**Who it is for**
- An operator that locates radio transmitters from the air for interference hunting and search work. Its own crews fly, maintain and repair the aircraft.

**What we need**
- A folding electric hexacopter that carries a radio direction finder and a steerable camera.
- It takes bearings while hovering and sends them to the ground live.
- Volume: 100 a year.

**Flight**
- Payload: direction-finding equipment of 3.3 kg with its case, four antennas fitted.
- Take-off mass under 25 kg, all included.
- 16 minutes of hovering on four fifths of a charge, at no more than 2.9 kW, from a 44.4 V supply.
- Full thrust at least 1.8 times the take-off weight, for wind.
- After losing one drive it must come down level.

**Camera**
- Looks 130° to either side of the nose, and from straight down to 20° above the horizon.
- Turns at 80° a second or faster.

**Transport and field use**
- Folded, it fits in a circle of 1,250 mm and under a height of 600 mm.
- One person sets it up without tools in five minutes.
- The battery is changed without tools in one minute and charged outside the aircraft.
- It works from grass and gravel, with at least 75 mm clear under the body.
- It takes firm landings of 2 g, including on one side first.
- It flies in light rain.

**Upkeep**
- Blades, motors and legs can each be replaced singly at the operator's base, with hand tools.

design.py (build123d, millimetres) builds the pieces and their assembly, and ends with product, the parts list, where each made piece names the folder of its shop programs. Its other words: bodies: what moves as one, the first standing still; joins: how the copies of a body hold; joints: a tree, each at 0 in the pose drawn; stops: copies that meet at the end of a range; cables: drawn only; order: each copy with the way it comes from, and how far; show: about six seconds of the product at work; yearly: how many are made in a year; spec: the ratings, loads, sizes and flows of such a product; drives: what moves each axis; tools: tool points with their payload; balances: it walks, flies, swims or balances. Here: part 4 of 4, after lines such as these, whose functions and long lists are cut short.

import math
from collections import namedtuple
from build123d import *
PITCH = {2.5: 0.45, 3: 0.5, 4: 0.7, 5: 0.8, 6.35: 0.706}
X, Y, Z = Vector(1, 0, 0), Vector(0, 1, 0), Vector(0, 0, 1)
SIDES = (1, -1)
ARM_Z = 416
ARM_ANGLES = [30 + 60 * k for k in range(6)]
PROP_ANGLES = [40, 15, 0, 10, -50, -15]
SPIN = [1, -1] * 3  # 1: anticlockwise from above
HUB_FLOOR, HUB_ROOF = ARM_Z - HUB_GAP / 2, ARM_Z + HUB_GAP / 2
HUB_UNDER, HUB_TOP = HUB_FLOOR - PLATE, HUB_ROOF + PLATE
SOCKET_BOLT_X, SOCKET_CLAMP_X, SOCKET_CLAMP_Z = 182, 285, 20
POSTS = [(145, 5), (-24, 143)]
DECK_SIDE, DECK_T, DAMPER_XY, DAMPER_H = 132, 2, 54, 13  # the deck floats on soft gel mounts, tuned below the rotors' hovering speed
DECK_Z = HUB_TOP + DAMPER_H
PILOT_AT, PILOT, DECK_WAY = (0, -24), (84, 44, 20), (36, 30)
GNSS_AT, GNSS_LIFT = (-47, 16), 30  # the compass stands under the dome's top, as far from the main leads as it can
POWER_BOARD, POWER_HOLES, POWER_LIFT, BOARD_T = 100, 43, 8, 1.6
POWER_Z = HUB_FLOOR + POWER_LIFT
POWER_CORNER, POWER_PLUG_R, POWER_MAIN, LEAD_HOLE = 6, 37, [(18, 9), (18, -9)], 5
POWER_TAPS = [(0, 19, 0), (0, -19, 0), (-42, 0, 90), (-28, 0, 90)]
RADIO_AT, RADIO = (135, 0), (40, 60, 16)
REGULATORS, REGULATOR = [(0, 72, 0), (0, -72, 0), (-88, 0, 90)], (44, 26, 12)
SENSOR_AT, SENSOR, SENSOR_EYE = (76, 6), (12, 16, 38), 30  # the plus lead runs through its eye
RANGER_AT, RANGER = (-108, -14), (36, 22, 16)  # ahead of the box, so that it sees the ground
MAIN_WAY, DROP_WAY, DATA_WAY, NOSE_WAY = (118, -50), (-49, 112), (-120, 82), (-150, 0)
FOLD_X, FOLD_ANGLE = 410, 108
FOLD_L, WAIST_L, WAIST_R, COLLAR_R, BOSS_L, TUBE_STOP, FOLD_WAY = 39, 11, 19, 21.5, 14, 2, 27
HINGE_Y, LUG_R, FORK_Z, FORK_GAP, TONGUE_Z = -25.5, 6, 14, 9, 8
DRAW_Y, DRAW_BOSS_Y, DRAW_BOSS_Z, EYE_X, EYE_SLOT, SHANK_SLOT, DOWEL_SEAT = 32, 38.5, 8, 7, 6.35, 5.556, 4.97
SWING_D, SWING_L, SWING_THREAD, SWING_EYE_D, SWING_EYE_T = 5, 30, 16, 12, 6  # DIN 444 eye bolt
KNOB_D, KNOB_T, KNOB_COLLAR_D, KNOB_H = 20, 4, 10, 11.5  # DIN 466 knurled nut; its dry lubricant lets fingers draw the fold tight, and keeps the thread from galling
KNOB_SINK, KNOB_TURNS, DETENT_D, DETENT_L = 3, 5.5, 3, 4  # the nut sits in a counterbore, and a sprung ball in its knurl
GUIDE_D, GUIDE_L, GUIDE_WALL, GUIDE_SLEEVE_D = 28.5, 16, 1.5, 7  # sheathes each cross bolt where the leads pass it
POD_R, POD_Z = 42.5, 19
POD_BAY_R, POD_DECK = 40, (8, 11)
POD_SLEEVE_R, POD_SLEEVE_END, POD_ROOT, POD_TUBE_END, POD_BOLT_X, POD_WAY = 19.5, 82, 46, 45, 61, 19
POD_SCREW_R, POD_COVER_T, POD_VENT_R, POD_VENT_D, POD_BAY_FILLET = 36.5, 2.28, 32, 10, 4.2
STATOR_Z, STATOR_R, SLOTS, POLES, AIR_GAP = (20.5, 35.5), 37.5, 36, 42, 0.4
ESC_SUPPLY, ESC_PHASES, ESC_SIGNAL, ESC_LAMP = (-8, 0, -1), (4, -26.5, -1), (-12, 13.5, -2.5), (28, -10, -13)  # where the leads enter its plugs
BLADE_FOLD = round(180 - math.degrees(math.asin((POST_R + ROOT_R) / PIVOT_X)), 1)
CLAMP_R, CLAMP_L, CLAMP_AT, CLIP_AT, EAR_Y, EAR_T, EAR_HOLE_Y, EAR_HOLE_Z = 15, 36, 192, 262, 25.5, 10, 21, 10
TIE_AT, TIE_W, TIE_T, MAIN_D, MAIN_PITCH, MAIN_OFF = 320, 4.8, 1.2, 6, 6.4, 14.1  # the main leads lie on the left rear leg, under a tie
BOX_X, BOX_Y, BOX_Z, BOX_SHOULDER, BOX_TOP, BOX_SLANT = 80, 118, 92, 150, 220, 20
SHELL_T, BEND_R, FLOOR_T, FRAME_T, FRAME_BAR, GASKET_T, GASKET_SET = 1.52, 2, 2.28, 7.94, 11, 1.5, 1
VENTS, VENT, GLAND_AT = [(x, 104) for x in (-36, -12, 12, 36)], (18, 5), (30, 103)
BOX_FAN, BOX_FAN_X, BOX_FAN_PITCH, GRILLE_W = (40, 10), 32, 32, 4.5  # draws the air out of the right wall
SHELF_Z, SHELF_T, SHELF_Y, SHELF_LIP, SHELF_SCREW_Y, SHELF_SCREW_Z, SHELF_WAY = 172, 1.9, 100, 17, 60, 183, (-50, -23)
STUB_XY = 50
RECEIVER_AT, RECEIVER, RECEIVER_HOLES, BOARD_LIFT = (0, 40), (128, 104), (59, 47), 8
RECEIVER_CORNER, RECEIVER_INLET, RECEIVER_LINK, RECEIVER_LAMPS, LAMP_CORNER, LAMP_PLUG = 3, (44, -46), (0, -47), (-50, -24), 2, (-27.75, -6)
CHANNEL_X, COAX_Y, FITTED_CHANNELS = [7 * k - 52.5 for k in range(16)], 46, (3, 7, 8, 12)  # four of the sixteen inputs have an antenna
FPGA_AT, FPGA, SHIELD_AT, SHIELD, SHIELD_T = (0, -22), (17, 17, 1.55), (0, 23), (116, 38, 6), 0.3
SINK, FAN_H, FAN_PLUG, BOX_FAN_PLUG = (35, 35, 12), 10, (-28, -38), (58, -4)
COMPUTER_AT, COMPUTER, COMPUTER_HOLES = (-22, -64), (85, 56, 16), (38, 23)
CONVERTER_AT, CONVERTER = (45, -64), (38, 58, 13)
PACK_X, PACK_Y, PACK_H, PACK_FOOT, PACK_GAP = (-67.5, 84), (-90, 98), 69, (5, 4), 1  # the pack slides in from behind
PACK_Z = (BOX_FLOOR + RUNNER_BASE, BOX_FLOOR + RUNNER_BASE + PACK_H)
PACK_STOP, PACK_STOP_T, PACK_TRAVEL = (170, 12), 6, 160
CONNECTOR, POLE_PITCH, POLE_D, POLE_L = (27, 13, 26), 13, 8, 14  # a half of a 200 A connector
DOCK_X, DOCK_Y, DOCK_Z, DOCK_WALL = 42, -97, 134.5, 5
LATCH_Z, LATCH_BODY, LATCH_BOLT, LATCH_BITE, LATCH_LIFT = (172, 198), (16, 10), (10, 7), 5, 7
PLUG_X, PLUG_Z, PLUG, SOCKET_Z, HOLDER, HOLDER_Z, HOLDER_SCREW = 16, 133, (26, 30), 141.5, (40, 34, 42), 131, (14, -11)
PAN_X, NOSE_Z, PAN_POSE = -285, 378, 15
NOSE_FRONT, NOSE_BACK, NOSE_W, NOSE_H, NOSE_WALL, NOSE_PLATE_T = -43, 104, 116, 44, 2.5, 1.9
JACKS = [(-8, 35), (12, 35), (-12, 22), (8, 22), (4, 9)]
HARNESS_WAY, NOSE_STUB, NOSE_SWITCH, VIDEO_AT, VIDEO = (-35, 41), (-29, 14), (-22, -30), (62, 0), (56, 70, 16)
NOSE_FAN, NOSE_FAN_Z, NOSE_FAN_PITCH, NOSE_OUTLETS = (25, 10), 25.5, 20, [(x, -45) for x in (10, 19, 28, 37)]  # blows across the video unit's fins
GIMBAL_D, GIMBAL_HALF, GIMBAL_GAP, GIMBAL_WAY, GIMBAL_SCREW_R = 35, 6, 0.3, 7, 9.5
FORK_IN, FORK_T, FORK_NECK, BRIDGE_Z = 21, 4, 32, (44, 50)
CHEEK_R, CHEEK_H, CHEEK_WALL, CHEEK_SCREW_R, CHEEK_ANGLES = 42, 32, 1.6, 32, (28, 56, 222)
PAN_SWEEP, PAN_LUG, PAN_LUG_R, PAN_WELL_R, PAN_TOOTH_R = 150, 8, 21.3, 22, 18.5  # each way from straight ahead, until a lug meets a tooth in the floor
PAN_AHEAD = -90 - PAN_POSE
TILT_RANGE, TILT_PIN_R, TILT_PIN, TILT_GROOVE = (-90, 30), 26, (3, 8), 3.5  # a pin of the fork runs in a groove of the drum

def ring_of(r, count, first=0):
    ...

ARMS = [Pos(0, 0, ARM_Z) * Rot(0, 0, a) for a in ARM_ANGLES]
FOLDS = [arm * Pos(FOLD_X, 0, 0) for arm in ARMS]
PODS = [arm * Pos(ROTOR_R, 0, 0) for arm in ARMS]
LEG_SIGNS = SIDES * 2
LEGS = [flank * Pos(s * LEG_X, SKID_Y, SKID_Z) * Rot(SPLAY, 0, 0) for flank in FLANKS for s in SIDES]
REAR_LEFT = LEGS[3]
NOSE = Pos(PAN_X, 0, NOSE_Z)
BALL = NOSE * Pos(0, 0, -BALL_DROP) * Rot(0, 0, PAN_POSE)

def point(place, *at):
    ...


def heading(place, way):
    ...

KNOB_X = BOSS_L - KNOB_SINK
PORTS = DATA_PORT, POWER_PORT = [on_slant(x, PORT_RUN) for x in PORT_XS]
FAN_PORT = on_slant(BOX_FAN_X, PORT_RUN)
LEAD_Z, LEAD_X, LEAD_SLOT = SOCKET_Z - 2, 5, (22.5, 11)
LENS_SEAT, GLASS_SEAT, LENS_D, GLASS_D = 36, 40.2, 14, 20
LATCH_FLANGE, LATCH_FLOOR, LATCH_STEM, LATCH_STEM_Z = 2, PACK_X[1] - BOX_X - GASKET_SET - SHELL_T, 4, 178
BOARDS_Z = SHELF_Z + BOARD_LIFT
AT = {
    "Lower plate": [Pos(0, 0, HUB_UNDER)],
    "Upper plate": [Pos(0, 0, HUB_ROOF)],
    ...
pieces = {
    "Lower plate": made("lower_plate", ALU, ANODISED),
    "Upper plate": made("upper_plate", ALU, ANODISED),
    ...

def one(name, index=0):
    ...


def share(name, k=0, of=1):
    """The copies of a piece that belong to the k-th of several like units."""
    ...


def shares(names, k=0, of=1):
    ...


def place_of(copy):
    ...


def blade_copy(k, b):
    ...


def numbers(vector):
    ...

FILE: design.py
def put(names, way=Z, travel=40, together=False):
    """Steps that bring copies in along one of their own axes; those that come the same way go in one step."""
    steps = {}
    for copy in names:
        steps.setdefault(tuple(numbers(heading(place_of(names[0] if together else copy), way))), []).append(copy)
    return [{"put": group, "from": list(direction), "travel": travel} for direction, group in steps.items()]


def built_aside(name, first, steps, way, travel):
    return [{"group": name, "steps": [{"put": [first]}, *steps]}, {"put": ["@" + name], "from": numbers(way), "travel": travel}]


def arm_steps(k):
    def fit(name, way=Z, travel=40):
        return put(share(name, k, 6), way, travel)

    def own(name):
        return one(name, k)

    out = heading(ARMS[k], X)
    bearings = [step for n in (2 * k, 2 * k + 1) for step in put([one("Bearing outer ring", n), one("Bearing inner ring", n)], Z, 15)]
    motor = [*bearings, *fit("Stator"), *fit("Preload washer"), *built_aside(f"bell {k + 1}", own("Motor bell"), fit("Magnet ring", -Z) + fit("Motor shaft", Z, 60), Z, 60),
             *fit("Shaft shim"), *fit("Shaft clip", -X, 20)]
    pod = [*fit("Cable bush", -Z, 60), *fit("Phase grommet"), *built_aside(f"motor {k + 1}", own("Motor base"), motor, Z, 40), *fit("Motor screw"), *fit("Navigation light"),
           *built_aside(f"cover {k + 1}", own("Pod cover"), fit("Speed controller") + fit("Controller screw") + fit("Pod bumper", -Z), -Z, 40), *fit("Pod cover screw")]
    outer = [*fit("Hinge bush"), *fit("Nut detent"), *fit("Outer tube", Z, 60), *fit("Outer key screw"), *fit("Outer clamp screw"), *fit("Mount guide")]
    arm = [*fit("Inner tube", -Z, 60), *fit("Inner key screw"), *fit("Inner clamp screw"), *fit("Socket guide", -Z), *built_aside(f"outer arm {k + 1}", own("Outer fold"), outer, out, 40),
           *fit("Hinge pin", Z, 50), *fit("Hinge spring"), *fit("Hinge screw"), *fit("Swing bolt", Y), *fit("Swing pin"), *fit("Draw nut", Z, 35),
           *built_aside(f"pod {k + 1}", own("Motor mount"), pod, out, 60), *fit("Mount bolt", Z, 60), *fit("Mount nut")]
    return [*built_aside(f"arm {k + 1}", own("Inner fold"), arm, out, 140), *fit("Socket bolt", Z, 60), *fit("Socket nut", Z, 15), *fit("Socket clamp screw")]


def propeller_steps(k):
    def fit(name):
        return put(share(name, k, 6))

    bushed = [step for b in range(2) for step in built_aside(f"blade {k + 1}{'ab'[b]} with bush", blade_copy(k, b), put([one("Blade bush", 2 * k + b)]), Z, 40)]
    blades = [*fit("Lower blade washer"), *bushed, *fit("Upper blade washer"), *fit("Blade wave washer"), *fit("Propeller cap"), *fit("Blade bolt"), *fit("Blade nut")]
    return [*built_aside(f"propeller {k + 1}", one("Propeller yoke", k), blades, Z, 30), *fit("Propeller disc"), *fit("Propeller screw")]


def fit_all(*names, way=Z, travel=40):
    return [step for name in names for step in put(share(name), way, travel)]


def gear_steps():
    steps = []
    for n in range(4):
        collars = [one("Leg collar", c) for c in ([4, 3] if n == 3 else [n])]
        steps += [*put([one("Leg", n)], -Z, 60), *({"put": [c], "from": numbers(heading(LEGS[n], -Z)), "travel": 300} for c in collars)]
    for k in range(2):
        skid = [*put(share("Skid tee", k, 2)[:1], X, 180), *put(share("Skid tee", k, 2)[1:], -X, 180), *put(share("Skid sleeve", k, 2), Z, 120), *put(share("Skid cap", k, 2))]
        steps += built_aside(f"skid {k + 1}", one("Skid", k), skid, heading(LEGS[2 * k], -Z), 60)
    stay = built_aside("stay", "Stay-1", fit_all("Stay eye", way=-Z), X, 30)
    return [*steps, *fit_all("Leg bolt", "Leg nut", "Collar screw", "Collar nut"), *stay, *fit_all("Stay screw")]


def box_steps():
    receiver = built_aside("receiver", "Receiver board-1", fit_all("FPGA", "FPGA cooler", "Shield can"), Z, 40)
    holder = built_aside("holder", "Plug holder-1", fit_all("Holder insert", "Main socket"), -Y, 30)
    hangers = [step for n in range(4) for step in built_aside(f"hanger {n + 1}", one("Hanger", n), put(share("Rail bush", n, 4)), heading(LEGS[n], LEG_SIGNS[n] * X), 30)]
    shell = [*fit_all("Stub antenna"), *fit_all("Stub nut", travel=15), *put(["Data socket-2", "Power socket-1"]), *put(share("Panel socket nut")[1:], Z, 15), *fit_all("Rail block", way=X), *fit_all("Block screw"),
             *fit_all("Box fan", travel=15), *fit_all("Box fan screw", "Interlock gland", "Gland nut"), *holder, *fit_all("Holder screw"), *fit_all("Rail", travel=180), *fit_all("Rail set screw"), *hangers]
    lamps = built_aside("lamps", "Lamp board-1", fit_all("Lamp"), X, 30)
    box = [*fit_all("Shelf standoff", way=-Z), *fit_all("Shelf nut", travel=10), *receiver, *fit_all("Computer", "Board screw", "Payload converter", "Converter screw", "Box frame", "Rear frame", "Shelf screw", "Pack stop"),
           *built_aside("shell", "Box shell-1", shell, Z, 140), *fit_all("Shell screw"), {"put": share("Seam strip"), "from": [-1, 0, 0], "travel": 20},
           *fit_all("Strip screw", "Box gasket", "Rear gasket", "Gasket stop", "Rear panel"), *put(["Pack latch-1", "Latch bolt-1"], together=True), *fit_all("Latch screw"),
           *built_aside("front", "Front panel-1", [*fit_all("Lamp pillar"), *lamps, *fit_all("Lamp board screw")], -X, 30), *fit_all("Panel screw")]
    docked = built_aside("dock", "Dock runner-1", [*put(share("Runner insert", 1, 2)), *fit_all("Pack dock", "Dock screw")], Z, 30)
    floor = [*built_aside("runner", "Pack runner-1", put(share("Runner insert", 0, 2)), Z, 30), *docked, *fit_all("Runner screw")]
    return [*built_aside("box", "Box shelf-1", box, -Z, 280), *fit_all("Hanger screw"),
            *({"put": [copy], "path": [numbers(heading(place_of(copy), Z) * 9), [0, math.copysign(60, place_of(copy).position.Y), 0]]} for copy in share("Hanger nut")),
            *built_aside("floor", "Box floor-1", floor, -Z, 80), *fit_all("Floor screw")]


def nose_steps():
    lid = built_aside("lid", "Camera lid-1", put(["Idler outer ring-1", "Idler inner ring-1"], -Z), heading(BALL, -X), 30)
    drum = [*put(["Tilt rotor-1", "Tilt stator-1"], together=True), *fit_all("Tilt rotor screw"), {"put": ["Camera-1"], "path": [numbers(heading(BALL, Y) * 4.5), numbers(heading(BALL, -X) * 50)]},
            *fit_all("Camera window"), *lid, *fit_all("Lid screw")]
    ball = [*put(["Pan rotor-1", "Pan stator-1"], together=True), *fit_all("Pan rotor screw", travel=15), *built_aside("drum", "Camera drum-1", drum, -Z, 100), *fit_all("Tilt stator screw"),
            *fit_all("Tilt stop pin", "Idler stub", "Stub screw", "Camera cheek", "Cheek screw")]
    nose = [*fit_all("Nose insert", "Nose plate insert"), {"put": ["Nose fan-1"], "path": [[0, -14, 0], [-140, 0, 0]]}, *fit_all("Nose fan screw"),
            {"put": ["Video unit-1"], "from": [-1, 0, 0], "travel": 150}, *fit_all("Video unit screw"),
            {"put": share("Coaxial jack"), "path": [[0, 24, 0], [-70, 0, 0]]}, *fit_all("Jack nut", "Nose antenna"),
            *fit_all("Nose antenna nut", travel=10), {"put": ["Arming switch-1"], "path": [[0, 0, -19], [-50, 0, 0]]}, *fit_all("Switch nut"),
            *built_aside("ball", "Camera fork-1", ball, -Z, 60), *fit_all("Pan stator screw"),
            *fit_all("Nose plate", way=-Z), *fit_all("Nose plate screw")]
    return [*built_aside("nose", "Nose-1", nose, -Z, 60), *fit_all("Nose screw")]


def roof_steps():
    roof = built_aside("roof", "Upper plate-1", fit_all("Dome nut", "Post antenna", "Post nut", "Damper", "Damper screw"), Z, 40)
    sockets = [{"put": [copy], "from": [0, 0, -1], "travel": 30} for copy in share("Leg socket")]
    return [*fit_all("Leg brace", "Side cover", travel=60), *roof, *fit_all("Upper socket screw", "Upper spacer screw"), *sockets, *fit_all("Leg socket screw", travel=70)]


def closing_steps():
    gnss = built_aside("compass", "GNSS receiver-1", fit_all("GNSS pillar", way=-Z), Z, 30)
    deck = built_aside("deck", "Avionics deck-1", [*fit_all("Flight controller"), *gnss, *fit_all("Avionics screw")], Z, 30)
    return [*deck, *fit_all("Deck screw"), *fit_all("Dome", travel=70), *fit_all("Dome screw")]


# The leads are pulled through each tube and housing before it is closed; the order lists only solid pieces
order = [
    {"put": ["Lower plate-1"]},
    *fit_all("Arm socket", "Lower socket screw", "Hub spacer", "Lower spacer screw", travel=60),
    {"put": ["Stay bracket-1"], "from": [0, 0, -1], "travel": 30},
    *fit_all("Bracket screw", "Board pillar", "Pillar screw", "Power board", "Power board screw", "Avionics regulator", "Radio regulator", "Current sensor",
             "Data radio", "Rangefinder", "Module screw", "Lead grommet"),
    *put(["Data socket-1"]), *put(["Panel socket nut-1"]),
    *(step for k in range(6) for step in arm_steps(k)),
    *nose_steps(), *roof_steps(), *gear_steps(), *box_steps(), {"put": ["Lead tie-1"], "in_place": "tied"}, *closing_steps(),
    *(step for k in range(6) for step in propeller_steps(k)),
    {"put": ["Battery-1"], "from": [1, 0, 0], "travel": PACK_TRAVEL, "aside": {"Latch bolt-1": [0, 0, LATCH_LIFT]}},
    *fit_all("Main plug", travel=25),
]

ON_OUTER_ARM = ["Outer fold", "Outer tube", "Outer clamp screw", "Outer key screw", "Hinge bush", "Nut detent", "Mount guide", "Motor mount", "Mount bolt", "Mount nut", "Navigation light", "Cable bush",
                "Phase grommet", "Pod cover", "Pod cover screw", "Pod bumper", "Speed controller", "Controller screw", "Motor base", "Motor screw", "Stator", "Bearing outer ring"]
ON_ROTOR = ["Magnet ring", "Motor bell", "Motor shaft", "Bearing inner ring", "Preload washer", "Shaft shim", "Shaft clip", "Propeller yoke", "Propeller cap", "Propeller disc", "Propeller screw",
            "Lower blade washer", "Upper blade washer", "Blade wave washer", "Blade bolt", "Blade nut"]
bodies = {"frame": ["Lower plate-1"], "pack": ["Battery-1"], "pack latch": ["Latch bolt-1"],
          "camera fork": shares(["Camera fork", "Tilt stop pin", "Pan rotor", "Pan rotor screw", "Tilt stator", "Tilt stator screw", "Camera cheek", "Cheek screw", "Idler stub", "Stub screw", "Idler inner ring"]),
          "camera drum": shares(["Camera drum", "Tilt rotor", "Tilt rotor screw", "Camera lid", "Lid screw", "Idler outer ring", "Camera", "Camera window"])}
PAN_RANGE = [PAN_AHEAD - PAN_SWEEP, PAN_AHEAD + PAN_SWEEP]

joints = [{"name": "pan", "type": "hinge", "on": "frame", "moves": "camera fork", "at": numbers(BALL.position), "axis": [0, 0, 1], "range": PAN_RANGE},
          {"name": "tilt", "type": "hinge", "on": "camera fork", "moves": "camera drum", "at": numbers(BALL.position), "axis": numbers(heading(BALL, -X)), "range": list(TILT_RANGE)},
          {"name": "pack latch", "type": "slide", "on": "frame", "moves": "pack latch", "at": [PACK_X[1], 0, LATCH_STEM_Z], "axis": [0, 0, 1], "range": [0, LATCH_LIFT]},
          {"name": "pack", "type": "slide", "on": "frame", "moves": "pack", "at": [0, 0, PACK_Z[0]], "axis": [1, 0, 0], "range": [0, PACK_TRAVEL], "comes_out": True,
           "after": {"pack latch": LATCH_LIFT}, "holds_by": ["Latch bolt-1", "Battery-1"]}]
drives = [{"joint": axis.lower(), "by": [f"{axis} stator-1", f"{axis} rotor-1"], "rated": 0.06, "peak": 0.12, "speed": 90} for axis in ("Pan", "Tilt")]
stops = [{"joint": joint, "at": at, "between": between} for joint, ends, between in (
    ("pan", PAN_RANGE, ["Camera fork-1", "Nose-1"]), ("tilt", TILT_RANGE, ["Camera drum-1", "Tilt stop pin-1"]),
    ("pack latch", (0, LATCH_LIFT), ["Latch bolt-1", "Pack latch-1"]), ("pack", (0,), ["Battery-1", "Pack stop-1"])) for at in ends]
STOWED, UNDONE, SWUNG = 85, 360 * KNOB_TURNS, 90
NUT_OFF = 360 * (1 + round((SWING_L - EYE_X - KNOB_X) / PITCH[SWING_D]))
SWING_RANGE = round(180 + math.degrees((DRAW_Y - KNOB_D / 2 - COLLAR_R) / (FOLD_L - EYE_X)), 1)
PARKED = [a + 90 - p for a, p in zip(ARM_ANGLES, PROP_ANGLES)]

for k in range(6):
    n, before = k + 1, (k - 1) % 6
    bodies |= {f"arm {n}": shares(ON_OUTER_ARM, k, 6), f"bolt {n}": [one("Swing bolt", k)], f"nut {n}": [one("Draw nut", k)], f"rotor {n}": shares(ON_ROTOR, k, 6)}
    stowed = {f"rotor {n}": PARKED[k], f"blade {n}a": STOWED, f"blade {n}b": -STOWED, f"rotor {before + 1}": PARKED[before] - 30, f"nut {n}": UNDONE, f"bolt {n}": SWUNG}
    # Finger-tight, the nut pulls with 800 N, the hinge pin with as much, and the fold stays shut to 29 N m; full thrust less the arm's weight is 27.5.
    # The bolt can't swing out until the nut is five turns undone. The hinge's friction, 2 N m, keeps a folded arm in up to a tilt of 25 degrees.
    joints += [
        {"name": f"fold {n}", "type": "hinge", "on": "frame", "moves": f"arm {n}", "at": numbers(point(FOLDS[k], 0, HINGE_Y, 0)), "axis": [0, 0, -1], "range": [0, FOLD_ANGLE],
         "after": stowed, "holds_by": [one("Draw nut", k), one("Outer fold", k)]},
        {"name": f"bolt {n}", "type": "hinge", "on": "frame", "moves": f"bolt {n}", "at": numbers(point(FOLDS[k], -EYE_X, DRAW_Y, 0)), "axis": [0, 0, 1], "range": [0, SWING_RANGE],
         "after": {f"nut {n}": UNDONE}, "holds_by": [one("Draw nut", k), one("Outer fold", k)]},
        {"name": f"nut {n}", "type": "screw", "on": f"bolt {n}", "moves": f"nut {n}", "at": numbers(point(FOLDS[k], KNOB_X, DRAW_Y, 0)), "axis": numbers(heading(FOLDS[k], X)),
         "pitch": PITCH[SWING_D], "range": [0, NUT_OFF], "comes_out": True},
        {"name": f"rotor {n}", "type": "hinge", "on": f"arm {n}", "moves": f"rotor {n}", "at": numbers(point(PODS[k], 0, 0, POD_Z)), "axis": [0, 0, 1]}]
    stops += [{"joint": f"fold {n}", "at": at, "between": [one("Outer fold", k), one("Inner fold", k)]} for at in (0, FOLD_ANGLE)]
    stops += [{"joint": f"bolt {n}", "at": 0, "between": [one("Swing bolt", k), one("Outer fold", k)]},
              {"joint": f"bolt {n}", "at": SWING_RANGE, "between": [one("Draw nut", k), one("Inner fold", k)]},
              {"joint": f"nut {n}", "at": 0, "between": [one("Draw nut", k), one("Outer fold", k)]}]
    # The motor is wound to reach its top speed on a half-charged pack under load; its controller's governor holds it to that on a full one
    drives += [{"joint": f"rotor {n}", "by": [one("Stator", k), one("Magnet ring", k)], "rated": 2, "peak": 4, "speed": 32400}]
    for b, letter in enumerate("ab"):
        name = f"blade {n}{letter}"
        bodies[name] = [blade_copy(k, b), one("Blade bush", 2 * k + b)]
        joints += [{"name": name, "type": "hinge", "on": f"rotor {n}", "moves": name, "at": numbers(place_of(blade_copy(k, b)).position), "axis": [0, 0, 1],
                    "range": [-BLADE_FOLD, BLADE_FOLD], "holds_by": [one("Upper blade washer", 2 * k + b), blade_copy(k, b)]}]
        stops += [{"joint": name, "at": s * BLADE_FOLD, "between": [blade_copy(k, b), one("Propeller yoke", k)]} for s in SIDES]


def joined(name, host, how):
    """Joins every copy of a piece to the copy of its host that it belongs to."""
    return [[copy, one(host, i * len(AT[host]) // len(AT[name])), how] for i, copy in enumerate(share(name))]


joins = [join for row in [
    ("Inner tube", "Arm socket", "clamp"), ("Inner tube", "Inner fold", "clamp"), ("Outer tube", "Outer fold", "clamp"), ("Outer tube", "Motor mount", "glue"),
    ("Hinge bush", "Outer fold", "press"), ("Swing pin", "Inner fold", "press"), ("Nut detent", "Outer fold", "press"), ("Socket guide", "Inner tube", "glue"), ("Mount guide", "Outer tube", "glue"),
    ("Cable bush", "Motor mount", "glue"), ("Navigation light", "Motor mount", "glue"), ("Pod bumper", "Pod cover", "glue"), ("Stator", "Motor base", "glue"), ("Magnet ring", "Motor bell", "glue"),
    ("Motor shaft", "Motor bell", "press"), ("Bearing outer ring", "Motor base", "press"),
    ("Bearing inner ring", "Motor shaft", "press"),  # a close sliding fit: the balls, the wave washer and the clip hold the rings
    ("Dome nut", "Upper plate", "press"), ("Shelf nut", "Box shelf", "press"), ("Shelf standoff", "Box shelf", "press"),  # self-clinching
    ("Avionics regulator", "Lower plate", "glue"), ("Radio regulator", "Lower plate", "glue"), ("Current sensor", "Lower plate", "glue"),  # on thermal tape, which peels off
    ("Leg", "Leg socket", "clamp"), ("Leg", "Skid tee", "clamp"), ("Skid tee", "Skid", "glue"), ("Skid cap", "Skid", "glue"), ("Stay eye", "Stay", "glue"),
    ("Skid sleeve", "Skid", "press"), ("Rail bush", "Rail", "press"),  # foam and rubber are stretched over the tubes
    ("Holder insert", "Plug holder", "press"), ("Nose insert", "Nose", "press"), ("Nose plate insert", "Nose", "press"),  # knurled inserts, melted in
    ("Lamp pillar", "Front panel", "glue"), ("Lamp", "Lamp board", "solder"),
    ("FPGA", "Receiver board", "solder"), ("Shield can", "Receiver board", "solder"), ("FPGA cooler", "FPGA", "glue"), ("Pack stop", "Box frame", "glue"), ("Box gasket", "Box frame", "glue"),
    ("Rear gasket", "Rear frame", "glue"), ("Tilt stop pin", "Camera fork", "glue"),
    ("Main socket", "Plug holder", "glue"), ("Idler outer ring", "Camera lid", "glue"), ("Camera", "Camera drum", "glue"), ("Camera window", "Camera drum", "glue")] for join in joined(*row)]
joins += [[collar, one("Leg", min(n, 3)), "clamp"] for n, collar in enumerate(share("Leg collar"))]
joins += [["Lead tie-1", "Leg-4", "tie"]] + [[one("Blade bush", 2 * k + b), blade_copy(k, b), "glue"] for k in range(6) for b in range(2)]
joins += [[insert, host, "press"] for k, host in enumerate(("Pack runner-1", "Dock runner-1")) for insert in share("Runner insert", k, 2)]


def run(body, place, *corners_):
    return [(body, point(place, *at)) for at in corners_]


def fixed(*corners_):
    return run("frame", Location(), *corners_)


def cable(d, colour, way):
    """A cable along straight runs, bent at each corner to a little over three diameters."""
    headings = [(b - a).normalized() for (_, a), (_, b) in zip(way, way[1:])]
    stations = [(*way[0], headings[0])]
    for (body, at), before, after in zip(way[1:], headings, headings[1:]):
        back = 3.2 * d * math.tan(math.radians(before.get_angle(after) / 2))
        stations += [(body, at - before * back, before), (body, at + after * back, after)] if back > 0.1 else [(body, at, after)]
    stations.append((*way[-1], headings[-1]))
    return {"d": d, "finish": f"{colour} rubber", "through": [[body, numbers(at), numbers(along)] for body, at, along in stations]}


def over(start, end, z):
    """Up from one socket, across at a height, and down into another."""
    return fixed(start, (*start[:2], z), (*end[:2], z), end)


def to_pilot(slot):
    """From under the hub's roof through the deck to one of the flight controller's twelve sockets."""
    x, row = DECK_WAY[0] - 9.5 + 2.9 * (slot % 6), slot // 6
    y, z = DECK_WAY[1] - 4 + 4 * row, DECK_Z + 10 + 4 * row
    return fixed((x, y, SIGNAL_Z), (x, y, z), (x, PILOT_AT[1] + PILOT[1] / 2, z))


# Cable sizes and ways
ARM_LEAD_D, PHASE_D, TWIN_D, SIGNAL_D, THIN_D, COAX_D, ETHERNET_D, FLAT_T, SUPPLY_D = 4, 3, 3, 2.5, 1.8, 1.4, 5, 1, 6
POLES_OF = ((1, "red"), (-1, "black"))
POWER_TOP, SOCKET_TOP, REGULATOR_TOP, RADIO_TOP = POWER_Z + BOARD_T, POWER_Z + BOARD_T + 10, HUB_FLOOR + REGULATOR[2], HUB_FLOOR + RADIO[2]
FLOOR_Z, TAP_Z, MAIN_Z, SIGNAL_Z = HUB_FLOOR + 6, HUB_ROOF - 10.5, HUB_ROOF - 7, HUB_ROOF - 3
LANE, GUIDE_LANE, WAVE_L, WAVE_H = 4.6, 6.2, 24, 7
DETOURS, DETOUR_R = [-11, 0, 11] * 2, 108  # four arms' leads go round a leg brace
PAIR_Z = HUB_FLOOR + SENSOR_EYE
BOW_Z, BIGHT = 225, (-4, 92)  # the main leads stand in a bow and the interlock lead hangs in a bight, so that the main plug can be drawn off
LOOP_X, LOOP_Z = -44, (113, 158)
VIDEO_TOP = NOSE_WALL + VIDEO[2]
RECEIVER_Z, CONVERTER_TOP, ROOF_Z = BOARDS_Z + BOARD_T, SHELF_Z + SHELF_T + CONVERTER[2], BOX_TOP - 14


def arm_cables(k):
    arm, body = ARMS[k], f"arm {k + 1}"

    def through_fold(y, z):
        """The lead lies in a loose wave on each side of the fold, and is drawn straight as the arm swings in."""
        inner, outer = ([(side * WAVE_L * (n + 1), y + WAVE_H * s, z) for n, s in enumerate([-0.7, *SIDES * waves, 0])] for side, waves in ((-1, 3), (1, 5)))
        return run("frame", FOLDS[k], *inner[::-1]) + run(body, FOLDS[k], *outer)

    # The leads to the controller are long enough for the cover to come down 40 and be unplugged: the supply and the signal draw on the fold's slack
    leads, aside, guide = [], DETOURS[k], [SOCKET_BOLT_X + s * GUIDE_L for s in (-1, 1)]
    for s, colour in POLES_OF:
        socket = run("frame", arm, (POWER_PLUG_R, 3.6 * s, SOCKET_TOP - ARM_Z), (POWER_PLUG_R, 3.6 * s, 9), (DETOUR_R, aside + 2.5 * s, 9), *((x, LANE * s, -GUIDE_LANE) for x in guide))
        pod = run(body, PODS[k], (-POD_BOLT_X - GUIDE_L, GUIDE_LANE * s, -LANE), (-POD_ROOT - 5, GUIDE_LANE * s, -LANE), (-28, 3.6 * s, ESC_SUPPLY[2]), (ESC_SUPPLY[0], 3.6 * s, ESC_SUPPLY[2]))
        leads.append(cable(ARM_LEAD_D, colour, socket + through_fold(LANE * s, -LANE) + pod))
    hub = run("frame", arm, (DETOUR_R, aside or LANE, SIGNAL_Z - ARM_Z), *((x, LANE, GUIDE_LANE) for x in guide))
    pod = run(body, PODS[k], (-POD_BOLT_X - GUIDE_L, GUIDE_LANE, 1), (-POD_ROOT - 5, GUIDE_LANE, 1), (-33, 5, 1.5), (-23, *ESC_SIGNAL[1:]), ESC_SIGNAL)
    leads.append(cable(SIGNAL_D, "grey", to_pilot(k)[::-1] + hub + through_fold(LANE, LANE) + pod))
    for (u, v), colour in zip(ring_of(1.8, 3, 90), ("yellow", "blue", "black")):
        x, y, z = ESC_PHASES
        way = [(v, POD_VENT_R + u, STATOR_Z[0] - 2.6), (v, POD_VENT_R + u, z + v), (26 + u, 13, z + v), (26 + u, -13, z + v), (13, y - u, z + v), (x, y - u, z + v)]
        leads.append(cable(PHASE_D, colour, run(body, PODS[k], *way)))
    lamp = [(POD_R - 5, 0, 0), (31.3, 0, 0), (31.3, 16, 0), (31.3, 16, ESC_LAMP[2]), (34, *ESC_LAMP[1:]), ESC_LAMP]
    return leads + [cable(THIN_D, "black", run(body, PODS[k], *lamp))]


def main_cables():
    """Plus and minus lie side by side all the way, so that their fields cancel at the compass."""
    socket, plug_y, leads = -BOX_Y - HOLDER[1] + CONNECTOR[2], -BOX_Y - HOLDER[1] - 9, []
    for (s, colour), pad in zip(POLES_OF, POWER_MAIN):
        x, pole, side = PLUG_X + s * LEAD_X, DOCK_Z + s * POLE_PITCH / 2, s * MAIN_PITCH / 2
        # The dock's leads lie in a loop beside the pack, long enough for the floor to come down 80 with the dock on it
        front, low, high, bend = LOOP_X - side, LOOP_Z[0] - side, LOOP_Z[1] + side, DOCK_X - 9
        loop = [(DOCK_X, pole), (bend, pole), (bend - (high - pole), high), (front, high), (front, low), (x - (LEAD_Z - low), low), (x, LEAD_Z)]
        leads.append(cable(MAIN_D, colour, fixed(*((u, DOCK_Y, z) for u, z in loop), (x, socket, LEAD_Z))))
        x, way, lane = PLUG_X + side, (MAIN_WAY[0] + side, MAIN_WAY[1]), s * SENSOR_AT[1]
        tied = run("frame", REAR_LEFT, (27 - side, -MAIN_OFF, CLIP_AT), (-side, -MAIN_OFF, TIE_AT - 8), (-side, -MAIN_OFF, TIE_AT + 12))
        leg = fixed((x, plug_y, PLUG_Z + PLUG[1] / 2), (x + 4, plug_y, BOW_Z)) + tied + fixed((way[0], way[1] - 14, 350), (*way, HUB_UNDER - 15))
        leads.append(cable(MAIN_D, "black", leg + fixed((*way, PAIR_Z), (101 + side, lane, PAIR_Z), (SENSOR_AT[0] - 16, lane, PAIR_Z), (*pad, PAIR_Z), (*pad, POWER_TOP))))
    (x, z), under, wall = GLAND_AT, PLUG_Z - PLUG[1] / 2, -BOX_Y + 10.5
    bight = fixed((PLUG_X, plug_y, under), (PLUG_X, plug_y, under - 6), (BIGHT[0], plug_y + 4, BIGHT[1]), (x, -BOX_Y - 18, z))
    inside = fixed((x, wall, z), (x, wall, z + 12), (0, wall, z + 12), (0, wall, z + 24), (DOCK_X - 6, wall - 1.5, z + 24), (DOCK_X - 6, DOCK_Y, DOCK_Z), (DOCK_X, DOCK_Y, DOCK_Z))
    return leads + [cable(THIN_D, "black", bight + inside)]


def hub_cables():
    (nose_x, _), (radio_x, _), (third_x, _, _), radio_end = NOSE_WAY, RADIO_AT, REGULATORS[2], RADIO[1] / 2
    leads = [cable(TWIN_D, "black", over((*tap[:2], SOCKET_TOP), (x + 14 * (not turn), y, REGULATOR_TOP), TAP_Z)) for tap, (x, y, turn) in zip(POWER_TAPS, REGULATORS)]
    for slot, (x, y, _) in zip((6, 7), REGULATORS):
        leads.append(cable(SIGNAL_D, "black", fixed((x - 14, y, REGULATOR_TOP), (x - 14, y, SIGNAL_Z)) + to_pilot(slot)))
    (x, y, _), lane = REGULATORS[0], POWER_BOARD / 2 + 5  # the sensor reads the rail's voltage at a regulator's fused input
    sense = [(x + REGULATOR[0] / 2, y), (lane, y), (lane, SENSOR_AT[1]), (SENSOR_AT[0] - SENSOR[0] / 2, SENSOR_AT[1])]
    leads.append(cable(THIN_D, "red", fixed(*((*at, FLOOR_Z) for at in sense))))
    for slot, (x, y, z) in zip((8, 9), [(*SENSOR_AT, HUB_FLOOR + SENSOR[2]), (radio_x - 12, 20, RADIO_TOP)]):
        leads.append(cable(THIN_D, "grey", fixed((x, y, z), (x, y, SIGNAL_Z)) + to_pilot(slot)))
    leads += [
        cable(THIN_D, "grey", fixed((*RANGER_AT, HUB_UNDER), (*RANGER_AT, SIGNAL_Z)) + to_pilot(10)),
        cable(SIGNAL_D, "grey", fixed((GNSS_AT[0], GNSS_AT[1] + 15, DECK_Z + DECK_T + GNSS_LIFT), (GNSS_AT[0], GNSS_AT[1] + 15, DECK_Z + 10), (-20, GNSS_AT[1], DECK_Z + 10),
                                      (-20, PILOT_AT[1] + PILOT[1] / 2, DECK_Z + 10))),
        cable(TWIN_D, "black", fixed((third_x, REGULATOR[0] / 2, FLOOR_Z), (third_x, 32, FLOOR_Z), (-102, 46, FLOOR_Z), (-102, 92, FLOOR_Z), (radio_x - 10, 92, FLOOR_Z), (radio_x - 10, radio_end, FLOOR_Z))),
        cable(ETHERNET_D, "blue", fixed((*DATA_WAY, HUB_UNDER + 12), (*DATA_WAY, MAIN_Z - 2), (-70, 130, MAIN_Z - 2), (50, 130, MAIN_Z - 2), (radio_x + 8, 55, MAIN_Z - 2),
                                        (radio_x + 8, 20, MAIN_Z - 2), (radio_x + 8, 20, RADIO_TOP))),
        cable(COAX_D, "black", fixed((*POSTS[0], HUB_TOP - 11), (*POSTS[0], RADIO_TOP))),
        cable(COAX_D, "black", fixed((*POSTS[1], HUB_TOP - 11), (*POSTS[1], FLOOR_Z), (radio_x, 85, FLOOR_Z), (radio_x, radio_end, FLOOR_Z)))]

    def into_nose(y, z):
        return fixed((nose_x + 4, y, z), (nose_x + 4, y, NOSE_Z + 6))

    back = VIDEO_AT[0] + VIDEO[0] / 2
    switch = run("frame", NOSE, (back + 6, -4, 6), (back + 6, -4, VIDEO_TOP + 2), (60, -22, VIDEO_TOP + 2), (-8, -22, VIDEO_TOP + 2), (*NOSE_SWITCH, VIDEO_TOP + 2), (*NOSE_SWITCH, NOSE_H - NOSE_WALL - 14))
    return leads + [
        cable(TWIN_D, "black", fixed((third_x, 4, REGULATOR_TOP), (third_x, 4, ARM_Z)) + into_nose(4, ARM_Z) + run("frame", NOSE, (back, 4, 6))),
        cable(SIGNAL_D, "grey", to_pilot(11)[::-1] + fixed((-100, 0, SIGNAL_Z)) + into_nose(0, SIGNAL_Z - 6) + run("frame", NOSE, (back, 0, 6))),
        cable(THIN_D, "red", fixed((DECK_WAY[0], PILOT_AT[1] + PILOT[1] / 2, DECK_Z + 18), (DECK_WAY[0], DECK_WAY[1] + 8, DECK_Z + 18), (DECK_WAY[0], DECK_WAY[1] + 8, SIGNAL_Z), (-100, -10, SIGNAL_Z))
              + into_nose(-4, SIGNAL_Z - 6) + switch)]


def nose_cables():
    front, groove = VIDEO_AT[0] - VIDEO[0] / 2, FORK_IN + 2.8
    leads = [cable(COAX_D, "black", run("frame", NOSE, (x, NOSE_WALL + 7 - NOSE_W / 2, z), (x, 2 * n - 36, z), (front - 8, 2 * n - 32, 10), (front, 2 * n - 32, 10))) for n, (x, z) in enumerate(JACKS)]
    leads += [cable(COAX_D, "black", run("frame", NOSE, (*NOSE_STUB, NOSE_H - 9), (*NOSE_STUB, 14), (-14, 25, 12), (front, 25, 12))),
              *(cable(THIN_D, "grey", run("frame", NOSE, (front + 12, y, VIDEO_TOP), (front + 12, y, NOSE_H - 5.5), (GIMBAL_D / 2 - 0.2, y, NOSE_H - 5.5))) for y in (2, -2))]
    fan = (VIDEO_AT[0] - NOSE_FAN[0] / 2, NOSE_W / 2 - NOSE_WALL - NOSE_FAN[1] / 2, NOSE_FAN_Z)
    leads.append(cable(THIN_D, "red", run("frame", NOSE, fan, (front + 4, *fan[1:]), (front + 4, 20, NOSE_FAN_Z), (front + 4, 20, VIDEO_TOP))))
    for y in (-1.9, 0, 1.9):
        end = run("camera fork", BALL, (FORK_IN - 2, y, 0)) + ([] if y else run("camera drum", BALL, (0, 0, 0), (0, 9 - LENS_SEAT, 0)))
        x0, y0 = HARNESS_WAY[0], HARNESS_WAY[1] + y
        loop = run("frame", NOSE, (front, 31 + y, 16), (15, y0, 16), (x0, y0, 16), (x0, y0, NOSE_H + 12), (0, y, NOSE_H + 11), (0, y, NOSE_H - 6))
        fork = run("camera fork", BALL, (0, y, BRIDGE_Z[1] - 0.5), (groove, y, BRIDGE_Z[1] - 0.5), (groove, y, CHEEK_R - 3.5), (groove + 12, y, 20), (groove + 12, y, 0))
        leads.append(cable(THIN_D, "black", loop + fork + end))
    return leads


def box_cables():
    def on_receiver(at, high):
        return RECEIVER_AT[0] + at[0], RECEIVER_AT[1] + at[1], RECEIVER_Z + high

    (cx, cy), (px, py), tap = CONVERTER_AT, COMPUTER_AT, POWER_TAPS[-1]
    lamp_plug = point(AT["Lamp board"][0], *LAMP_PLUG, -2.5)
    feed = run("frame", POWER_PORT, (0, 0, -12), (0, 0, -18)) + fixed((cx - 14, 45, ROOF_Z - 8), (cx - 14, cy + 22, ROOF_Z - 8), (cx - 14, cy + 22, CONVERTER_TOP))
    lamps = fixed(on_receiver(RECEIVER_LAMPS, 3.6), on_receiver(RECEIVER_LAMPS, 14), (*SHELF_WAY, RECEIVER_Z + 14), (*SHELF_WAY, SHELF_Z - 1.8),
                  (lamp_plug.X, lamp_plug.Y, SHELF_Z - 1.8), tuple(lamp_plug + Z * 2))
    inside = run("frame", DATA_PORT, (0, 0, -12), (0, 0, -16.5)) + fixed((px - 20, 0, RECEIVER_Z + 10), (px - 20, py + 26, RECEIVER_Z + 10))
    outside = run("frame", DATA_PORT, (0, 0, 32), (0, 0, 52)) + fixed((-76, 150, 240), (-101, 110, 280), (*DATA_WAY, 330), (*DATA_WAY, HUB_UNDER - 32))
    leads = [cable(TWIN_D, "black", feed), cable(ETHERNET_D, "blue", inside), cable(ETHERNET_D, "black", outside),
             cable(TWIN_D, "black", over((cx, cy + 22, CONVERTER_TOP), on_receiver(RECEIVER_INLET, 10), ROOF_Z - 2)),
             cable(TWIN_D, "black", over((cx - 8, cy - 10, CONVERTER_TOP), (px + 34, py - 10, RECEIVER_Z), ROOF_Z - 6)),
             cable(THIN_D, "red", fixed(on_receiver(FAN_PLUG, 6), on_receiver(FAN_PLUG, 20), on_receiver((FPGA_AT[0] - SINK[0] / 2, FAN_PLUG[1]), 20))),
             cable(SIGNAL_D, "grey", over(on_receiver(RECEIVER_LINK, 3.6), (px - 15, py + 17, BOARDS_Z + COMPUTER[2]), ROOF_Z))]
    drop = fixed((*tap[:2], SOCKET_TOP), (*tap[:2], MAIN_Z), (*DROP_WAY, MAIN_Z), (*DROP_WAY, HUB_UNDER - 20), (-30, 150, 290))
    leads.append(cable(SUPPLY_D, "black", drop + run("frame", POWER_PORT, (0, 0, 60), (0, 0, 32))))
    leads += [cable(FLAT_T, colour, [(body, at + Y * (1.5 * s)) for body, at in lamps]) for s, colour in POLES_OF]
    # The fan's and the antennas' leads are long enough to be plugged with the shell held 100 above its seat; all four coaxial leads are 200 long, for equal phase
    fan, plug = point(FAN_PORT, BOX_FAN[0] / 2, 0, -SHELL_T - BOX_FAN[1] / 2), on_receiver(BOX_FAN_PLUG, 6)
    leads.append(cable(THIN_D, "red", fixed(plug, (*plug[:2], fan.Z), (plug[0], -20, fan.Z), (68, -20, fan.Z), (66, fan.Y, fan.Z), tuple(fan))))
    for (x, y), channel in zip(((-STUB_XY, -STUB_XY), (-STUB_XY, STUB_XY), (STUB_XY, STUB_XY), (STUB_XY, -STUB_XY)), FITTED_CHANNELS):
        s, socket, low = math.copysign(1, x), on_receiver((CHANNEL_X[channel], COAX_Y), 1.3), RECEIVER_Z + SHIELD[2] + 3
        bight = [(x, -14), (27 * s, -14), (24 * s, 44)] if y > 0 else [(x, -64), (63 * s, -64), (58 * s, 30)]
        way = [(x, y, BOX_TOP - 9), *((*at, ROOF_Z) for at in [(x, y), *bight]), (socket[0], 62, low), (*socket[:2], low), socket]
        leads.append(cable(COAX_D, "black", fixed(*way)))
    return leads


# Supply rails
#   44.4 V: the 12S pack with its 300 A fuse, its dock and the main plug (200 A, 300 A for 10 s), two 12 mm2 thin-wall silicone leads from the dock and up the left rear leg,
#   current sensor (300 A), power board with a 60 A fuse for each arm and a 5 A fuse for each small rail; 66 A hovering, and 274 A at most for the seconds of full thrust,
#   when the rail sags to 34 V on half a charge. The suppressor clamps at 85 V; controllers, regulators and capacitors bear 100.
#   A thin twin lead takes this rail from the first avionics regulator's input to the current sensor's voltage input
#   5 V, twice, 5 A each: the avionics regulators, to the flight controller's two inputs; it feeds the GNSS receiver, rangefinder and current sensor
#   12 V, 5 A: the radio regulator, to the data radio and the video unit, which feeds both gimbal motors (1.2 A), the camera and the nose fan
#   12 V, 8 A: the payload converter, fed with 44.4 V by a two-core cable from the power board to the box's power socket, to the computer and its fan, and to the receiver board,
#   which feeds the FPGA's fan and the box fan, and makes 3.3, 1.8 and 1.0 V; the FPGA drives the lamps with 3.3 V
# Drives
#   Rotors 1 to 6: an 80 A controller in each pod, sensorless, on two 12 AWG leads from a socket of the power board and a signal lead from the flight controller;
#   three 12 AWG PTFE phase leads to the stator, and a twin lead to the navigation light. The 76 A of peak torque flow in the phases, and are had up to half speed:
#   each controller holds what it draws from the rail to 45 A, and its rotor to 5400 rpm
#   Pan and tilt: drivers and encoder inputs in the video unit; the tilt motor's and the camera's leads pass through the hollow shafts
# Stop circuit: the arming switch and the radio's stop command take the throttle signal from all six controllers; the main plug cuts every rail, and its interlock lead
# switches the pack off
cables = [*(lead for k in range(6) for lead in arm_cables(k)), *main_cables(), *hub_cables(), *nose_cables(), *box_cables()]

LAPS = 1440
ARM_NUMBERS = range(1, 7)
show = [
    {"light": True, "seconds": 0.3},
    {"move": {**{f"rotor {k + 1}": SPIN[k] * LAPS for k in range(6)}, "pan": PAN_AHEAD - 95, "tilt": -45}, "seconds": 2, "steady": True},
    {"move": {**{f"rotor {k + 1}": SPIN[k] * 2 * LAPS + PARKED[k] for k in range(6)}, "pan": 20, "tilt": 15}, "seconds": 2, "steady": True},
    {"move": {name: value for n in ARM_NUMBERS for name, value in ((f"blade {n}a", STOWED), (f"blade {n}b", -STOWED), (f"nut {n}", UNDONE))}, "seconds": 0.8},
    {"move": {f"bolt {n}": SWUNG for n in ARM_NUMBERS}, "seconds": 0.3},
    {"move": {**{f"fold {n}": FOLD_ANGLE for n in ARM_NUMBERS}, "pack latch": LATCH_LIFT}, "seconds": 1.5},
    {"move": {"pack": PACK_TRAVEL / 2}, "seconds": 0.6},
]

product = {
    "name": "Folding hexacopter with",
    "yearly": 100,
    "pieces": pieces,
    "bodies": bodies,
    "joins": joins,
    "joints": joints,
    "stops": stops,
    "drives": drives,
    "cables": cables,
    "order": order,
    "show": show,
    "balances": True,
    "tools": [{"on": "Box shelf-1", "at": [0, 0, SHELF_Z], "payload_kg": 3.3}],
    # the loads are full thrust and a tenth more for gusts.
    "spec": {"grams": 22000, "volts": 44.4, "watts": 2900, "run_hours": 0.27,
             "loads": [{"on": one("Motor mount", k), "newtons": 82, "way": [0, 0, 1], "at": numbers(point(PODS[k], 0, 0, POD_DECK[1]))} for k in range(6)]},
}
